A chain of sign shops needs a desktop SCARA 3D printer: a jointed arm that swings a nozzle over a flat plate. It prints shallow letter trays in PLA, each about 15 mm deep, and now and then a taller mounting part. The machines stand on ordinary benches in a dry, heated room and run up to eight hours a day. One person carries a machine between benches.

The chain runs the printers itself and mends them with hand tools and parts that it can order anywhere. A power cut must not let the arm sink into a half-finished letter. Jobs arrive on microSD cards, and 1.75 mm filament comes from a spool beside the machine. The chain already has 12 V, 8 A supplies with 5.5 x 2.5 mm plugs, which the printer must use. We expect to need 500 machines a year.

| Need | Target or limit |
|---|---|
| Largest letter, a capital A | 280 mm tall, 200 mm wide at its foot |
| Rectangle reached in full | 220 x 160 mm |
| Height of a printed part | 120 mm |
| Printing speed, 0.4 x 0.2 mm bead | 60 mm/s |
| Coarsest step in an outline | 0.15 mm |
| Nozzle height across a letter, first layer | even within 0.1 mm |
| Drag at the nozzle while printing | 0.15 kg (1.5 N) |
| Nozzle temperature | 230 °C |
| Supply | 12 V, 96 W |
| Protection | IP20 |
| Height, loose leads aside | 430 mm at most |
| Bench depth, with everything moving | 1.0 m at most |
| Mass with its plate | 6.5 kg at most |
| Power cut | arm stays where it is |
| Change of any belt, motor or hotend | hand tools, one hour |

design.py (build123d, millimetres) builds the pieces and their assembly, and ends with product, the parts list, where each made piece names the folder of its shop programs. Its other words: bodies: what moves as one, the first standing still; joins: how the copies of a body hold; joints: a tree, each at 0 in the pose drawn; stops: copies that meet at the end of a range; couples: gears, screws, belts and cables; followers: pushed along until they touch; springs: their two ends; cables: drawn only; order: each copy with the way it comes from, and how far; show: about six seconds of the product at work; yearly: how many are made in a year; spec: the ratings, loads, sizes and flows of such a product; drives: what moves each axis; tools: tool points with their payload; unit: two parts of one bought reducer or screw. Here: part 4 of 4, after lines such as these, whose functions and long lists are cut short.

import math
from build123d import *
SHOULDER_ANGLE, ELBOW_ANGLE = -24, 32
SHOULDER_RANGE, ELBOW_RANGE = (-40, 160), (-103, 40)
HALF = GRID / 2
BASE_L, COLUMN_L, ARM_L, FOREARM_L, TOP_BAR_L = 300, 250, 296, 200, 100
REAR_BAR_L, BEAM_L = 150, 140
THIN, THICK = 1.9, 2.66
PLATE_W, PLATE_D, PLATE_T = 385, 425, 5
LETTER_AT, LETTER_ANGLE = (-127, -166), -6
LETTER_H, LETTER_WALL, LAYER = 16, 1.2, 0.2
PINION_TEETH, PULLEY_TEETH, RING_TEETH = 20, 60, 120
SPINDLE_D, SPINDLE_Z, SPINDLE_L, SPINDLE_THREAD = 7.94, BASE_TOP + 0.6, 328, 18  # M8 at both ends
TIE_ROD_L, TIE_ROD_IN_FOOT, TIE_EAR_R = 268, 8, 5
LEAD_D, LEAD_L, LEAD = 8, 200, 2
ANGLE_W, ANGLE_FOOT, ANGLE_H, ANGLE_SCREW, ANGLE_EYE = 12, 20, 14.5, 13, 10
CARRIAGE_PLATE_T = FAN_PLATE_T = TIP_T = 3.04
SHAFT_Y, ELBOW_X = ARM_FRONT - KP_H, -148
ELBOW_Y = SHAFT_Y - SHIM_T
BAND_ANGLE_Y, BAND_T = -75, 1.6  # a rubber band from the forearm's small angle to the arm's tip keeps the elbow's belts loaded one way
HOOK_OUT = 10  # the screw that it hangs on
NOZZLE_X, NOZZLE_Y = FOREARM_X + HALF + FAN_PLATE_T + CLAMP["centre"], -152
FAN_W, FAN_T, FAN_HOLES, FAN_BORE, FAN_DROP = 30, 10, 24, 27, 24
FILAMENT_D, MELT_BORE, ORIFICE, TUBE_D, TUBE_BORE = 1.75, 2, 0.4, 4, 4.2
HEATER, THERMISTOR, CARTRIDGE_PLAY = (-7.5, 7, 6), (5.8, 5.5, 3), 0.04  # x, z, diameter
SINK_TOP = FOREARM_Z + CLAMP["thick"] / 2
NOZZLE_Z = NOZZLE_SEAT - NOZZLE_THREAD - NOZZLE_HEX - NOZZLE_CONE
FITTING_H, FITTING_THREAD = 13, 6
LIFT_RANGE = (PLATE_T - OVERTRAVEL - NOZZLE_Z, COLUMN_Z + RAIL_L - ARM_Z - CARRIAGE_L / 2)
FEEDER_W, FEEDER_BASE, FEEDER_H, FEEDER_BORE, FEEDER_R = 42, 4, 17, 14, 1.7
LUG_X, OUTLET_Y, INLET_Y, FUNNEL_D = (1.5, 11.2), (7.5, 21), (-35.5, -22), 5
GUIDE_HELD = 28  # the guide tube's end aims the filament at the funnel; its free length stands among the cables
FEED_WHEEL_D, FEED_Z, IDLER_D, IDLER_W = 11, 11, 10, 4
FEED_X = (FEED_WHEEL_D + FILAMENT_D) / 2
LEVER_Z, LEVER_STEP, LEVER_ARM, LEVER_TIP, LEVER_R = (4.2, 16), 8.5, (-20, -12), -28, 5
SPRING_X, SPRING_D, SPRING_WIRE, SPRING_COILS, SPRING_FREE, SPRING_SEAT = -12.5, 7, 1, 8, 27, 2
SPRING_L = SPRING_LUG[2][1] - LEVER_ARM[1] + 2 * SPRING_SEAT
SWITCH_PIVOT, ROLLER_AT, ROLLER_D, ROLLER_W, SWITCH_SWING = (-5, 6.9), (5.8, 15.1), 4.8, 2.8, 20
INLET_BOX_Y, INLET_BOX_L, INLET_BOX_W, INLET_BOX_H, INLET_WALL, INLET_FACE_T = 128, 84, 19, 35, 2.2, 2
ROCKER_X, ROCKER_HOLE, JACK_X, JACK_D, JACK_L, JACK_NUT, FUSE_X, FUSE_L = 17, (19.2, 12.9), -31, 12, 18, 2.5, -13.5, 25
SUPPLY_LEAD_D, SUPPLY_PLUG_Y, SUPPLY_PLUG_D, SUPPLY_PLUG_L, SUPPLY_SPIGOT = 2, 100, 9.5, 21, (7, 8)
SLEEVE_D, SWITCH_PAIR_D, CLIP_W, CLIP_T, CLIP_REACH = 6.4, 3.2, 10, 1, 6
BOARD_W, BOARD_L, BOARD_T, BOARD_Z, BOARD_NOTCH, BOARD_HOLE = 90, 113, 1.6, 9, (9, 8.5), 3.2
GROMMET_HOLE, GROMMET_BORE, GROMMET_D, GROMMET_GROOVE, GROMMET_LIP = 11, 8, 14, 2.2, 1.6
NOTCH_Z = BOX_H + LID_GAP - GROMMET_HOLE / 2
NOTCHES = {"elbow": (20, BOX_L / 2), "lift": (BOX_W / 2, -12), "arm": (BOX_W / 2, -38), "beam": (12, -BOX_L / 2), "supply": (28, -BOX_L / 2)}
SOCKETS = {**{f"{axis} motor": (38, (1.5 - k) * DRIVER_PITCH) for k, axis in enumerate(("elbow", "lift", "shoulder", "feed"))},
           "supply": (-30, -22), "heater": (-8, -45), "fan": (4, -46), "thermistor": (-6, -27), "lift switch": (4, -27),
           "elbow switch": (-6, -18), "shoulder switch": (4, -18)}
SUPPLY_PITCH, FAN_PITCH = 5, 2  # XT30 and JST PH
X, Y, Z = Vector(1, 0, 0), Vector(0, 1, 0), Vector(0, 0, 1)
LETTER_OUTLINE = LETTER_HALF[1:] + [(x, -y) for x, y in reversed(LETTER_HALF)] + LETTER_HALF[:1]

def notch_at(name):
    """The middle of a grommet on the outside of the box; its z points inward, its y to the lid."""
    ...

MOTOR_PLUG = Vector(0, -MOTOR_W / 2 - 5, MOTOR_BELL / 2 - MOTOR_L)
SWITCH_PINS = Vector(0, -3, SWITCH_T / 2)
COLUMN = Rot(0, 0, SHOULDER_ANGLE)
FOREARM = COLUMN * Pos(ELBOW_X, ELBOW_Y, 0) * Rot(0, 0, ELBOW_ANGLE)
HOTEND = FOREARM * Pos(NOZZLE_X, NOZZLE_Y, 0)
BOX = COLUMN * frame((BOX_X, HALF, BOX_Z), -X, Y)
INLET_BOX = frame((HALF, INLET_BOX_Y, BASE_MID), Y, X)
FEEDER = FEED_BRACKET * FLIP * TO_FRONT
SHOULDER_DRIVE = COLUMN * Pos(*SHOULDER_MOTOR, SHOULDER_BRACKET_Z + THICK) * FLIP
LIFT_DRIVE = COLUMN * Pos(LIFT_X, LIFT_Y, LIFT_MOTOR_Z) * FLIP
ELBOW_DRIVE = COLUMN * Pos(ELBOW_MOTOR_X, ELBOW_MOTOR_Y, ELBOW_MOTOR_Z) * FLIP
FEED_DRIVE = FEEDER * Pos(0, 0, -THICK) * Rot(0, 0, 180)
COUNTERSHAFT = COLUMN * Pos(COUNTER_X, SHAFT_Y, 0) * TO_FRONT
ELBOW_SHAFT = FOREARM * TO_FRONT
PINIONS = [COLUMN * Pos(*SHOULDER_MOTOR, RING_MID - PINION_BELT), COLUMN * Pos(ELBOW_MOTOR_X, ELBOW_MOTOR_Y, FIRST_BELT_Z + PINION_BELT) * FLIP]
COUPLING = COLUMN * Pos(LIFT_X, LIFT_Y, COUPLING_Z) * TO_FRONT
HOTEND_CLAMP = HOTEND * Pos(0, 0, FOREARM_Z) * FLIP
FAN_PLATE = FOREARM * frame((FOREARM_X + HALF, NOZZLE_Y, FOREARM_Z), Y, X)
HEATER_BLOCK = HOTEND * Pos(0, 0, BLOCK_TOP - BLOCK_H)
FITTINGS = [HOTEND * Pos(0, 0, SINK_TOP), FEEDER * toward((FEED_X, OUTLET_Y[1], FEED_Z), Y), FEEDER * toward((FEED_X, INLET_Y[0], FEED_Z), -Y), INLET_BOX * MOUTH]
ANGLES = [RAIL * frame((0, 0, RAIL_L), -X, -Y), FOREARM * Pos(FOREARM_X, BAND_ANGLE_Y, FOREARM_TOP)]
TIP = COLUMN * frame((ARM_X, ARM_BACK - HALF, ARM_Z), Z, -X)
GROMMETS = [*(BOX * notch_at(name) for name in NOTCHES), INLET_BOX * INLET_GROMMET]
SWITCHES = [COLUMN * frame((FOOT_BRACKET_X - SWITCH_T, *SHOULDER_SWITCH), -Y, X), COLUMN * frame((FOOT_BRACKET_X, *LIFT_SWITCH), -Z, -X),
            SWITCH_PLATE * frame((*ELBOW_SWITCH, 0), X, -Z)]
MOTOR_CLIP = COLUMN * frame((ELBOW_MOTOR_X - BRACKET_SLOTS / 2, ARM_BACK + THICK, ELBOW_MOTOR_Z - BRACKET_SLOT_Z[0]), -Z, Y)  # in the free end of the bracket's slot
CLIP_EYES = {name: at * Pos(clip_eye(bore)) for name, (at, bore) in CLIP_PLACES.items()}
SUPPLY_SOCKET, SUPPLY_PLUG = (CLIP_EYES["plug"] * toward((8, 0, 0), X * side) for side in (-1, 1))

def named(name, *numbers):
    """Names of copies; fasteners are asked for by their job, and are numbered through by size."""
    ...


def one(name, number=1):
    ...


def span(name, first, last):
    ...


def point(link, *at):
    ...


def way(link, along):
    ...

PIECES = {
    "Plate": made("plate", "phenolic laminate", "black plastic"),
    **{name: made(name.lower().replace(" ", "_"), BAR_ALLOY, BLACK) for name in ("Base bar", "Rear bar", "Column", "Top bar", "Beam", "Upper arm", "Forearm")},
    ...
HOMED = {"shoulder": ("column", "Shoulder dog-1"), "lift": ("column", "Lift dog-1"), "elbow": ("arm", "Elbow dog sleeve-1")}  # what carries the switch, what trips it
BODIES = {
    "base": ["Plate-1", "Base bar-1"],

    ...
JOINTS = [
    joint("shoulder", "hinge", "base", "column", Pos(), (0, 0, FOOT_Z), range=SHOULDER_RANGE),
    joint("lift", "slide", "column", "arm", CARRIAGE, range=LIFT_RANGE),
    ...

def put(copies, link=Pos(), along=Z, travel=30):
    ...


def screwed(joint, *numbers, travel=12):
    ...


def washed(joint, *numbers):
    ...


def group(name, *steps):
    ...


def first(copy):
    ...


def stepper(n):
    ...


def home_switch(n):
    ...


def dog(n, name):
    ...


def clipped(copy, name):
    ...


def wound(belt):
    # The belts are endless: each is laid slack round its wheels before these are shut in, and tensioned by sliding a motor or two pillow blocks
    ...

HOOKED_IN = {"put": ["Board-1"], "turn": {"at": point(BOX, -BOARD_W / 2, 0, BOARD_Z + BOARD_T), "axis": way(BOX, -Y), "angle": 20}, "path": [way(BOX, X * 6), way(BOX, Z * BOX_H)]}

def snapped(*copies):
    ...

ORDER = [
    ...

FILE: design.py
    group("column", first("Column-1"),
          put([*span("Rail nut", 1, 8), one("Angle nut"), one("Foot bracket nut"), *span("Box nut", 1, 4), *named("Corner nut", 6, 8, 10, 12)], travel=COLUMN_L + 10),
          put("Rail-1", COLUMN, -Y), screwed("Rail", *range(1, 9)), put(["Carriage-1", "Wiper-1", "Wiper-2"], travel=145),
          put("Small angle-1", COLUMN, -Y), *washed("Angle", 1),
          group("foot", first("Column foot-1"), put(["Radial inner ring-1", "Radial outer ring-1"], along=-Z), put(named("Dowel", 1, 2))),
          put("@foot", along=-Z), put(named("Tie rod", 1, 2), travel=TIE_ROD_L), put(["Flange bearing-1", "Flange insert-1"]), put(named("Tie nut", 1, 2)),
          group("switches", first("Foot bracket-1"), *home_switch(1), *home_switch(2)), put("@switches", COLUMN, -X, 40), *washed("Foot bracket", 1),
          group("stop", first("Stop bolt-1"), put("Stop nut-1", along=-Z)), put("@stop"),
          put("Top bar-1", COLUMN, Y), put([*named("Corner nut", 5, 7), *named("Bracket nut", 3, 4)], COLUMN, -X, TOP_BAR_L + 10),
          put(named("Corner bracket", 3, 4), COLUMN, Y), screwed("Corner", 6, 8), screwed("Corner", 5, 7),
          put("Beam-1", COLUMN, Y), put([*named("Corner nut", 9, 11), *named("Bracket nut", 1, 2, 7, 8), *span("Clip nut", 5, 7)], COLUMN, Y, BEAM_L + 10),
          put("Corner bracket-5"), put("Corner bracket-6", COLUMN, X), *(screwed("Corner", n) for n in (10, 12, 9, 11)),
          *snapped("35-2", "52-3", "100-1"),
          put("Square cap-2", COLUMN, Y, 8), put("Square cap-3", COLUMN, -X, 8), put("Square cap-4", COLUMN, X, 8),
          put("Motor bracket-2", COLUMN, -X, 60), screwed("Bracket", 3, 4),
          put("Motor bracket-1", COLUMN, X), screwed("Bracket", 1, 2), put(stepper(1)), put(span("Motor screw", 1, 4), along=-Z),
          put("Motor pinion-1", along=-Z), put(one("Pinion set screw"), PINIONS[0], X, 8),
          put("Motor bracket-4"), screwed("Bracket", 7, 8), put(stepper(4), FEEDER, -Z), put("Feeder body-1", FEEDER), put(span("Feeder screw", 1, 3), FEEDER),
          put("Feed wheel-1", FEEDER), put(one("Feed set screw"), FEEDER, -Y, 20), put(["Fitting-2", "Fitting collar-2"], FITTINGS[1]),
          group("lever", first("Feeder lever-1"), put(["Idler inner ring-1", "Idler outer ring-1"], FEEDER), put(one("Idler screw"), FEEDER)),
          put("@lever", FEEDER), put("Pivot bush-1", FEEDER), put(one("Pivot screw"), FEEDER), put("Feeder spring-1", FEEDER),
          put(["Fitting-3", "Fitting collar-3"], FITTINGS[2]), put("Filament-1", FEEDER, -Y, 70), put("Guide tube-1", FEEDER, -Y),
          put("Control box-1", BOX), *washed("Box", 1, 2, 3, 4), HOOKED_IN, put(span("Board screw", 1, 4), BOX)),
    put("@column", travel=SPINDLE_L), put("Disc spring-1"), put("Disc spring-2"), put("Preload nut-1"), put("Eye nut-1"), wound("Shoulder belt-1"), *snapped("228-1", "35-1"),
    group("forearm", first("Forearm-1"),
          put([*named("Support nut", 3, 4), one("Angle nut", 2), one("Elbow dog nut"), *named("Hotend nut", 1, 2), *named("Clip nut", 3, 4)], FOREARM, -Y, FOREARM_L + 10),
          put("Shaft support-2", FOREARM, X), screwed("Support", 3, 4), put("Small angle-2"), *washed("Angle", 2), *snapped("100-2", "82-2", "82-3"),
          put("Square cap-5", FOREARM, Y, 8), put("Square cap-6", FOREARM, -Y, 8),
          put("Wide washer-1"), put("Elbow dog sleeve-1"), screwed("Elbow dog", 1, travel=20),
          put("Fan plate-1", FAN_PLATE), put("Hotend clamp-1", FAN_PLATE), screwed("Hotend", 1, 2, travel=16),
          put(["Fan-1", "Impeller-1"], FAN_PLATE), put(span("Fan screw", 1, 4), FAN_PLATE),
          group("hotend", {"put": ["Heat sink-1", "Heat break-1", "Heater block-1", "Nozzle-1"]},
                put(["Heater-1", "Thermistor-1"], FOREARM, Y), put(named("Cartridge set screw", 1, 2), along=-Z)),
          put("@hotend", along=-Z, travel=50), put(one("Hotend clamp screw"), HOTEND_CLAMP, -Y), put(["Fitting-1", "Fitting collar-1"])),
    group("arm", first("Upper arm-1"),
          put([*span("Pillow nut", 1, 8), *named("Block nut", 1, 2), *named("Bracket nut", 5, 6), *named("Switch mount nut", 1, 2), *named("Clip nut", 1, 2)], COLUMN, -X, ARM_L + 10),
          put("Wide cap-3", COLUMN, X, 8), put("Tip cap-1", TIP), put(one("Tip screw"), TIP), *snapped("296-2"),
          group("hook", first(one("Hook screw")), put("Hook nut-1", TIP, -Z)), put("@hook", TIP), put(named("Jack screw", 1, 2), TIP),
          put(named("Shim", 1, 2), COLUMN, -Y), *(put([f"Pillow block-{n}", f"Pillow insert-{n}"], COLUMN, -Y) for n in (1, 2, 3, 4)), screwed("Pillow", *range(1, 9)),
          put(named("Arm shaft", 1, 2), travel=80), put(named("Insert set screw", 1, 2), COUNTERSHAFT, X, 8), put(named("Insert set screw", 3, 4), ELBOW_SHAFT, X, 8),
          put("Pulley-1"), put(["Pulley-2", "Counter pinion-1"], along=-Z, travel=45),
          put([one("Pulley set screw"), one("Pinion set screw", 3)], COUNTERSHAFT, X), put(one("Pulley set screw", 2), ELBOW_SHAFT, X),
          group("elbow motor", first("Motor bracket-3"), put(stepper(3)), put(span("Motor screw", 9, 12), along=-Z),
                put("Motor pinion-2", along=-Z), put(one("Pinion set screw", 2), PINIONS[1], X, 8)),
          put("@elbow motor", travel=40), screwed("Bracket", 5, 6), wound("First belt-1"), wound("Second belt-1"),
          put("Nut block-1", COLUMN, Y), screwed("Block", 1, 2, travel=28), put("Lead nut-1"), put(span("Lead nut screw", 1, 3)),
          put("Switch plate-1", along=-Z), *washed("Switch mount", 1, 2), *home_switch(3)),
    group("carriage plate", first("Carriage plate-1"), *dog(2, "Lift dog")),
    put("@carriage plate", COLUMN, -Y), put("@arm", COLUMN, -Y, 60), put(span("Carriage screw", 1, 4), COLUMN, -Y), *snapped("130-1", "130-2", "52-1", "52-2"),
    put("Lead screw-1", travel=LEAD_L + 40), put("Coupling-1", travel=50), put(stepper(2)), put(span("Motor screw", 5, 8), along=-Z, travel=8),
    put(named("Coupling set screw", 1, 2), COUPLING, X), put(named("Coupling set screw", 3, 4), COUPLING, -Y),
    put("@forearm", along=-Z), put(one("Support set screw"), FOREARM, -Y), {"put": named("Support clamp screw", 2), "path": [way(FOREARM, -Y * 18), [0, 0, -30]]},
    # The leads are laid in their clips and plugged in; then the box is shut.
    *clipped("Loom clip-1", "lift loop"), *clipped("Loom clip-2", "elbow loop"), *clipped("Loom clip-3", "tail"), *clipped("Loom clip-4", "hotend"),
    put("Loom clip-6", MOTOR_CLIP, Z, 12), put(one("Motor clip washer"), MOTOR_CLIP, Z, 12), put(one("Motor clip screw"), MOTOR_CLIP, Z, 12), put(one("Motor clip nut"), MOTOR_CLIP, -Z, 6),
    group("supply plug", first("Plug clip-1"), put("Supply socket-1", SUPPLY_SOCKET, -Z), put("Supply plug-1", SUPPLY_PLUG)),
    *clipped("@supply plug", "plug"), *clipped("Loom clip-5", "supply loop"), *clipped("Lead clip-1", "switches"),
    put(span("Grommet", 1, 5), BOX, travel=15), {"put": ["Motor lead tie-1", *span("Loom tie", 1, 4)], "in_place": "tied"},
    put("Lid-1", BOX), put(span("Lid screw", 1, 4), BOX, travel=36),
    # The three dogs are set to their switches. With a dial gauge at the nozzle, swung about each axis in turn, the frame is levelled and the elbow's
    # axis is squared; the lift's stop bolt is set, and the height map is taken with a feeler. Then the last strips cover the levelling screws.
    *snapped("116-1", "21-1", "82-4"), put("Letter-1"),
]

JOINS = [
    *([f"Strip {copy}", bar, "snap"] for bar, strips_of in {
        "Base bar-1": ("296-1", "116-1", "116-2", "82-1", "72-1", "21-1"), "Rear bar-1": ("82-4", "130-3"), "Column-1": ("228-1", "35-1"), "Beam-1": ("35-2", "52-3"),
        "Top bar-1": ("100-1",), "Upper arm-1": ("296-2", "130-1", "130-2", "52-1", "52-2"), "Forearm-1": ("100-2", "82-2", "82-3")}.items() for copy in strips_of),
    *([cap, bar, "press"] for cap, bar in zip(span("Wide cap", 1, 3), ["Base bar-1"] * 2 + ["Upper arm-1"])),
    *([cap, bar, "press"] for cap, bar in zip(span("Square cap", 1, 6), ["Rear bar-1", "Beam-1"] + ["Top bar-1"] * 2 + ["Forearm-1"] * 2)),
    ["Arm shaft-2", "Shaft support-2", "clamp"], ["Heat sink-1", "Hotend clamp-1", "clamp"],
    *([nut, "Plate-1", "press"] for nut in span("Plate nut", 1, 3)), *([pin, "Column foot-1", "press"] for pin in named("Dowel", 1, 2)),
    ["Radial outer ring-1", "Column foot-1", "press"], ["Guide tube-1", "Fitting collar-3", "press"],
    ["Power switch-1", "Inlet box-1", "snap"], ["Mouth insert-1", "Inlet box-1", "press"], ["Supply socket-1", "Plug clip-1", "clamp"], ["Letter-1", "Plate-1", "rests"],
]


def cable(d, finish, *runs):
    """Each run is a body, the link that its points are given in, and the points; a point may carry its direction as three more numbers."""
    through = [[body, point(link, *p[:3])] + ([way(link, Vector(p[3:]).normalized())] if p[3:] else []) for body, link, *points in runs for p in points]
    return {"d": d, "finish": finish, "through": through}


LOOM, PLUG_TOP = "black rubber", BOARD_Z + BOARD_T + 1


def socket(name, side=0):
    x, y = SOCKETS[name]
    return (x + side * FAN_PITCH / 2, y, PLUG_TOP, 0, 0, 1)


def grommet(name, across=0, up=0):
    """The way through a cable tie and its grommet."""
    return ("column", BOX * notch_at(name), *((across, up, z, 0, 0, -1) for z in (GROMMET_GROOVE + GROMMET_LIP + 2.5, -GROMMET_LIP)))


def clip(name, body, sense=1, across=0, up=0):
    """The way through a P-clip."""
    return (body, CLIP_EYES[name], *((end * sense * CLIP_W / 2, across, up, sense, 0, 0) for end in (-1, 1)))


def sleeve(*runs):
    """Spiral wrap; the leads that take the same way lie inside it."""
    return cable(SLEEVE_D, LOOM, *runs)


def supply_drop(off=0):
    """From the box's underside down to the socket on the beam."""
    return [grommet("supply", -off), ("column", COLUMN * Pos(off, 0, 0), (-3, 40, 137), (-14, 48, 122), (-24, 53.5, 106), (-26, 64, 90)),
            ("column", SUPPLY_SOCKET, (off, 0, SUPPLY_PLUG_L, 0, 0, -1))]


# The loop behind the machine takes up the shoulder's whole range: the supply leads in their sleeve and the filament's guide tube, wrapped together,
# about 700 long between the beam's end and the inlet box. It bends at R60 or more, and stays 170 from the shoulder's axis
REAR_LOOP = [(61, 319, 138), (46, 398, 141), (32, 453, 120, -0.37, 0.71, -0.6), (3, 475, 75), (-26, 453, 29, -0.37, -0.71, -0.6), (-39, 400, 11), (-36, 325, 8), (-16, 250, 13)]


def supply_loop(off=0):
    """From the plug on the beam, through the loop, into the inlet box."""
    return [("column", SUPPLY_PLUG, (-off, 0, SUPPLY_PLUG_L, 0, 0, 1)), clip("supply loop", "column", 1, off),
            ("base", Pos(5.6 + off, 0, -2.5), *REAR_LOOP), ("base", Pos(off, 0, 0), (2, 220, 9), (17, 190, 14)),
            ("base", GROMMETS[5], (off, 0, -GROMMET_LIP, 0, 0, 1), (off, 0, GROMMET_GROOVE + GROMMET_LIP + 2.5, 0, 0, 1))]


def supply_cores(side, finish, *to_terminal):
    off, (x, y) = side * (SUPPLY_LEAD_D / 2 + 0.05), SOCKETS["supply"]
    from_board = ("column", BOX, (x - side * SUPPLY_PITCH / 2, y, PLUG_TOP, 0, 0, 1), (x + 8, y - 6 + off, 30), (14, -40 + off, 32), (26 + off, -47, 28))
    return [cable(SUPPLY_LEAD_D, finish, from_board, *supply_drop(off)), cable(SUPPLY_LEAD_D, finish, *supply_loop(off), ("base", INLET_BOX, *to_terminal))]


def arm_loom(across=0, up=0):
    """Out of the box, through a loop that takes up the lift, between two clips along the upper arm's back,
    through a loop behind the elbow, and between two clips under the forearm."""
    off = Pos(0.7 * across, up, 0.7 * across)
    return [grommet("arm", across, up), ("column", COLUMN * off, (-39, 36, 170), (-49, 35, 149), (-55, 24.5, 122), (-65.5, 3, 115.5)),
            ("arm", COLUMN * off, (-73, -14, 132)), clip("lift loop", "arm", -1, across, up),
            ("arm", COLUMN * off, (-101, -21, 215.5)), clip("elbow loop", "arm", 1, across, up),
            ("arm", COLUMN * off, (-162, -15.5, 207), (-185, -6, 182)), ("forearm", FOREARM * off, (-26, 58, 156)),
            clip("tail", "forearm", 1, across, up), clip("hotend", "forearm", 1, across, up)]


def loom(name, across, up, side=0):
    """A lead from its socket on the board into the arm's loom, at its place in the bundle."""
    x, y = SOCKETS[name]
    return [("column", BOX, socket(name, side), (x + 9 + side, y, NOTCH_Z), (30, NOTCHES["arm"][1] + across, NOTCH_Z + up)), *arm_loom(across, up)]


def switch_lead(name, n, side, *to_pins):
    """The switches of shoulder and lift stand on the column, so their leads never flex."""
    x, y = SOCKETS[name]
    return cable(SWITCH_PAIR_D / 2, LOOM, ("column", BOX, socket(name), (x + 4, y - 10, 29)), grommet("beam", side * SWITCH_PAIR_D / 4, -2.4),
                 ("column", COLUMN * Pos(0, 0, side * SWITCH_PAIR_D / 3), (10, 34, 135), (-6, 35, 122), (-20, 36, 112)),
                 clip("switches", "column", 1, side * SWITCH_PAIR_D / 4), ("column", COLUMN, *to_pins), ("column", SWITCHES[n - 1], SWITCH_END))


def band_strand(height, side):
    # The rubber band, 45 long when slack, is looped through the small angle's eye and over the hook. It stretches from 54 to 124, pulls with
    # 1 to 5 N, and lies round the pillow block when the elbow is folded; its two strands stand as cords
    return cable(BAND_T, "#b5a99c rubber", ("forearm", ANGLES[1], (0, -THIN, height)), ("arm", TIP, (side * (2.5 + BAND_T / 2) - HALF, 0, HOOK_OUT - 1.2)))


MOTOR_END = (*MOTOR_PLUG, 0, 1, 0)
SWITCH_END = (*SWITCH_PINS, 0, 1, 0)
JACK_END, FUSE_END, ROCKER_END = INLET_BOX_H - JACK_L, INLET_BOX_H - FUSE_L, INLET_BOX_H - 17
ELBOW_ARCH = [grommet("elbow"), ("column", COLUMN, (13, 36.5, 302), (21, 35.5, 312), (54, 30, 316), (104, 21, 290), (108, 6, 284), (100, -11, 278)),
              ("arm", COLUMN, (64, -18, 262)), clip("motor", "arm")]
LIFT_RISER = [grommet("lift"), ("column", COLUMN, (-50, 34, 210), (-68, 32, 240), (-73, 36, 300), (-62, 35, 358))]

# Rails: 12 V, 8 A from an external supply through the power socket, a fuse of 8 A and the power switch on the base (it stops motors and heater together),
# two fine-stranded leads of 0.75 mm2 in a sleeved loop to an in-line plug on the beam, then an XT30 plug and a MOSFET that blocks crossed poles.
# Motors and logic (2.9 A) have a 4 A fuse, the heater has another, and the fan one of 0.5 A.
# 5 V, 0.5 A from the board's regulator, for the controller, the drivers' logic, the thermistor and the switches; from it, 3.3 V, 0.1 A for the card.
# All together draw 6.4 A. Supply (XT30), heater (VH), fan (PH), thermistor (KK) and switches (XH) have plugs that fit no other's socket.
# Each of the four steppers has a four-core lead and an A4988 module with a heat sink, set to 1 A. The heater (3.3 A) and the fan (0.1 A)
# each have a MOSFET; their leads share the arm's loom with those of the thermistor and of the elbow's home switch.
# A lead of two or four cores is drawn as one cable, and without its plugs
CABLES = [
    cable(TUBE_D, "white plastic", ("forearm", HOTEND, (0, 0, SINK_TOP + FITTING_H - 4, 0, 0, 1)),  # the feed tube; it goes on through both fittings
          ("forearm", FOREARM, (6, -179, 245)), ("arm", COLUMN, (-25, -258, 283), (24, -293, 287), (107, -307, 264), (184, -244, 251)),
          ("column", COLUMN, (181, -113, 287), (69, -2, 345), (-22, 39, 358), (-82, 45, 330), (-105, 40, 277), (-92, 29, 220),
           (-70, 25, 183, 0.47, 0, -0.88), (-49.5, 43, 144.6, 0.33, 0.71, -0.62)),
          ("column", FEEDER, (FEED_X, FEEDER_W / 2 + FITTING_H - 1, FEED_Z, 0, -1, 0))),
    cable(TUBE_D, "white plastic", ("column", FEEDER, (FEED_X, INLET_Y[1] - GUIDE_HELD, FEED_Z, 0, -1, 0)), ("base", Pos(), *REAR_LOOP),  # the guide tube
          ("base", FITTINGS[3], (0, 0, FITTING_H - 1, 0, 0, -1))),
    sleeve(*ELBOW_ARCH), sleeve(*LIFT_RISER), sleeve(*arm_loom()), sleeve(*supply_drop()), sleeve(*supply_loop()),
    cable(3.5, LOOM, ("column", BOX, socket("elbow motor"), (29, 40, NOTCH_Z + 1)), *ELBOW_ARCH,
          ("arm", COLUMN, (44, -16, 218), (26, -12, 232), (35, -13, 257), (58, -11, 276), (74, -14, 288)), ("arm", ELBOW_DRIVE, MOTOR_END)),
    cable(3.5, LOOM, ("column", BOX, socket("lift motor"), (32, 0, 27)), *LIFT_RISER, ("column", LIFT_DRIVE, MOTOR_END)),
    cable(3.5, LOOM, ("column", BOX, socket("shoulder motor"), (24, -24, NOTCH_Z + 4)), grommet("beam", -1.75, 0.5),
          ("column", COLUMN, (16, 43, 135), (21, 83, 123), (23, 118, 117), (27, 125, 100)), ("column", SHOULDER_DRIVE, MOTOR_END)),
    cable(3.5, LOOM, ("column", BOX, socket("feed motor"), (24, -40, 30)), grommet("beam", 1.75, 0.5), ("column", COLUMN, (13, 44, 138), (9, 62, 133)), ("column", FEED_DRIVE, MOTOR_END)),
    switch_lead("shoulder switch", 1, -1, (-28, 12, 93)), switch_lead("lift switch", 2, 1, (-24, 18, 95)),
    cable(3, LOOM, *loom("heater", 0, -1.5), ("forearm", FOREARM, (-32, -104, 144), (-12, -118, 130)), ("forearm", HEATER_BLOCK, (HEATER[0], 11, HEATER[1], 0, -1, 0))),
    cable(1.6, LOOM, *loom("thermistor", -1.9, 1.1), ("forearm", FOREARM, (-29, -102, 143), (0, -119, 128)), ("forearm", HEATER_BLOCK, (THERMISTOR[0], 8, THERMISTOR[1], 0, -1, 0))),
    *(cable(1.2, LOOM, *loom("fan", 0.62 * side, 2.4, side), ("forearm", FOREARM, (-28, -111, 148 + side)),
            ("forearm", FAN_PLATE, (FAN_W / 2, 6 + 2 * side - FAN_DROP, FAN_PLATE_T + FAN_T / 2, -1, 0, 0))) for side in (-1, 1)),
    cable(1.6, LOOM, *loom("elbow switch", 1.9, 1.1)[:7], ("arm", COLUMN, (-151, -11, 209), (-152, 1, 197), (-152.5, 0, 188.5)), ("arm", SWITCHES[2], SWITCH_END)),
    cable(SUPPLY_LEAD_D, "red rubber", ("base", INLET_BOX, (JACK_X + 2, 0, JACK_END, 0, 0, -1), (-27, 0, 7), (-21, 0, 3), (FUSE_X - 2.5, 0, FUSE_END, 0, 0, 1))),
    cable(SUPPLY_LEAD_D, "red rubber", ("base", INLET_BOX, (FUSE_X + 2.5, 0, FUSE_END, 0, 0, -1), (-7, 4, 4), (0, 5.9, 3, 1, 0, 0), (9, 4, 7), (ROCKER_X - 3.5, 0, ROCKER_END, 0, 0, 1))),
    *supply_cores(-1, "red rubber", (25, 0, 11), (ROCKER_X + 3.5, 0, ROCKER_END, 0, 0, 1)),
    *supply_cores(1, LOOM, (18, -4, 6), (0, -5.9, 4, -1, 0, 0), (-24, -4.5, 5), (JACK_X - 2, 0, JACK_END, 0, 0, 1)),
    band_strand(ANGLE_EYE + 1, -1), band_strand(ANGLE_H + BAND_T / 2, 1),
]

# Drives: on the 1 A that its driver gives, a stepper holds 0.26 N m and runs at 0.2; the belts give 6 to 1 and 9 to 1,
# the lead screw 2 mm a turn at a quarter's efficiency, so that it holds the arm without power.
MOTOR_RUNS, MOTOR_HOLDS, BELT_EFFICIENCY, SCREW_EFFICIENCY = 0.2, 0.26, 0.97, 0.25


def drive(name, n, gain, speed):
    return {"joint": name, "by": [f"Motor stator-{n}", f"Motor rotor-{n}"], "rated": round(MOTOR_RUNS * gain, 1), "peak": round(MOTOR_HOLDS * gain, 1), "speed": speed}


def nozzle_over(x, y):
    """Shoulder and elbow angles that bring the nozzle over a point of the letter."""
    at = (Pos(*LETTER_AT) * Rot(0, 0, LETTER_ANGLE) * Pos(x, y)).position
    upper, lower = math.hypot(ELBOW_X, ELBOW_Y), math.hypot(NOZZLE_X, NOZZLE_Y)
    upper_way, lower_way = math.atan2(ELBOW_Y, ELBOW_X), math.atan2(NOZZLE_Y, NOZZLE_X)
    bend = math.acos((at.length**2 - upper**2 - lower**2) / (2 * upper * lower))
    swing = math.atan2(at.Y, at.X) - math.atan2(lower * math.sin(bend), upper + lower * math.cos(bend)) - upper_way
    return {"shoulder": round((math.degrees(swing) - SHOULDER_ANGLE + 180) % 360 - 180, 1), "elbow": round(math.degrees(bend + upper_way - lower_way) - ELBOW_ANGLE, 1)}


def print_a_layer():
    """The nozzle comes down, lays a bead on the letter's outer wall while the feeder runs, and goes back."""
    rim, moves = round(PLATE_T + LETTER_H + LAYER - NOZZLE_Z, 1), []
    corners = [Vector(*corner) for corner in LETTER_OUTLINE]
    for start, end in zip(corners, corners[1:] + corners[:1]):
        pieces = math.ceil((end - start).length / 55)
        moves += [(start + (end - start) * k / pieces, (end - start).length / pieces) for k in range(1, pieces + 1)]
    show, fed = [{"move": {**nozzle_over(*LETTER_OUTLINE[0]), "lift": rim}, "seconds": 1.2}], 0
    for at, length in moves:
        fed += length * LAYER * ORIFICE / (math.pi * FILAMENT_D**2 / 4)
        show.append({"move": {**nozzle_over(at.X, at.Y), "feed": round(fed, 1)}, "seconds": round(length / 250, 2), "steady": True})
    return show + [{"move": {"shoulder": 0, "elbow": 0, "lift": 0}, "seconds": 1.2}]

product = {
    "name": "Desktop SCARA filament printer",
    "yearly": 500,
    "pieces": PIECES,
    "bodies": BODIES,
    "joins": JOINS,
    "joints": JOINTS,
    "stops": [{"joint": "lift", "at": LIFT_RANGE[1], "between": ["Wiper-2", "Small angle-1"]},
              {"joint": "lift", "at": LIFT_RANGE[0], "between": ["Carriage plate-1", "Stop bolt-1"]},
              {"joint": "shoulder", "at": SHOULDER_RANGE[0], "between": ["Column foot-1", "Shoulder dog-1"]},
              {"joint": "elbow", "at": ELBOW_RANGE[0], "between": [one("Elbow dog screw"), "Switch plate-1"]},
              {"joint": "feeder lever", "at": 5, "between": ["Feeder lever-1", "Feeder body-1"]},
              {"joint": "feeder lever", "at": 0, "between": ["Idler outer ring-1", "Filament-1"]},
              *({"joint": f"{axis} switch", "at": SWITCH_SWING, "between": [f"Switch lever-{n}", f"Home switch-{n}"]} for n, axis in enumerate(HOMED, 1))],
    "couples": [{"follows": "shoulder rotor", "drive": "shoulder", "between": ["Motor pinion-1", "Toothed ring-1"], "belt": "Shoulder belt-1"},
                {"follows": "countershaft", "drive": "elbow", "between": ["Counter pinion-1", "Pulley-2"], "belt": "Second belt-1"},
                {"follows": "elbow rotor", "drive": "countershaft", "between": ["Motor pinion-2", "Pulley-1"], "belt": "First belt-1"},
                {"follows": "lift rotor", "drive": "lift", "ratio": -360 / LEAD, "between": ["Lead screw-1", "Lead nut-1"], "unit": True},
                {"follows": "feed rotor", "drive": "feed", "between": ["Feed wheel-1", "Filament-1"], "friction": True},
                {"follows": "idler", "drive": "feed", "between": ["Idler outer ring-1", "Filament-1"], "friction": True}],
    "springs": [{"copy": "Feeder spring-1", "from": ["feeder lever", point(FEEDER, SPRING_X, LEVER_ARM[1] - SPRING_SEAT, FEED_Z)],
                 "to": ["column", point(FEEDER, SPRING_X, LEVER_ARM[1] - SPRING_SEAT + SPRING_L, FEED_Z)]}],
    "followers": [{"joint": f"{axis} switch", "between": [f"Switch lever-{n}", cam], "toward": -1} for n, (axis, (_, cam)) in enumerate(HOMED.items(), 1)],
    "drives": [drive("shoulder", 1, RING_TEETH / PINION_TEETH * BELT_EFFICIENCY, 180),
               drive("lift", 2, math.tau / LEAD * 1000 * SCREW_EFFICIENCY, 10),
               drive("elbow", 3, (PULLEY_TEETH / PINION_TEETH * BELT_EFFICIENCY) ** 2, 180),
               drive("feed", 4, 2000 / FEED_WHEEL_D * 0.9, 40)],
    "tools": [{"on": "Nozzle-1", "at": point(HOTEND, 0, 0, NOZZLE_Z), "payload_kg": 0.15}],
    "cables": CABLES,
    "order": ORDER,
    "show": print_a_layer(),
    "spec": {"grams": 5550, "volts": 12, "watts": 96, "ip": 20, "hot": {"Heater-1": 230, "Heat sink-1": 45}},
}
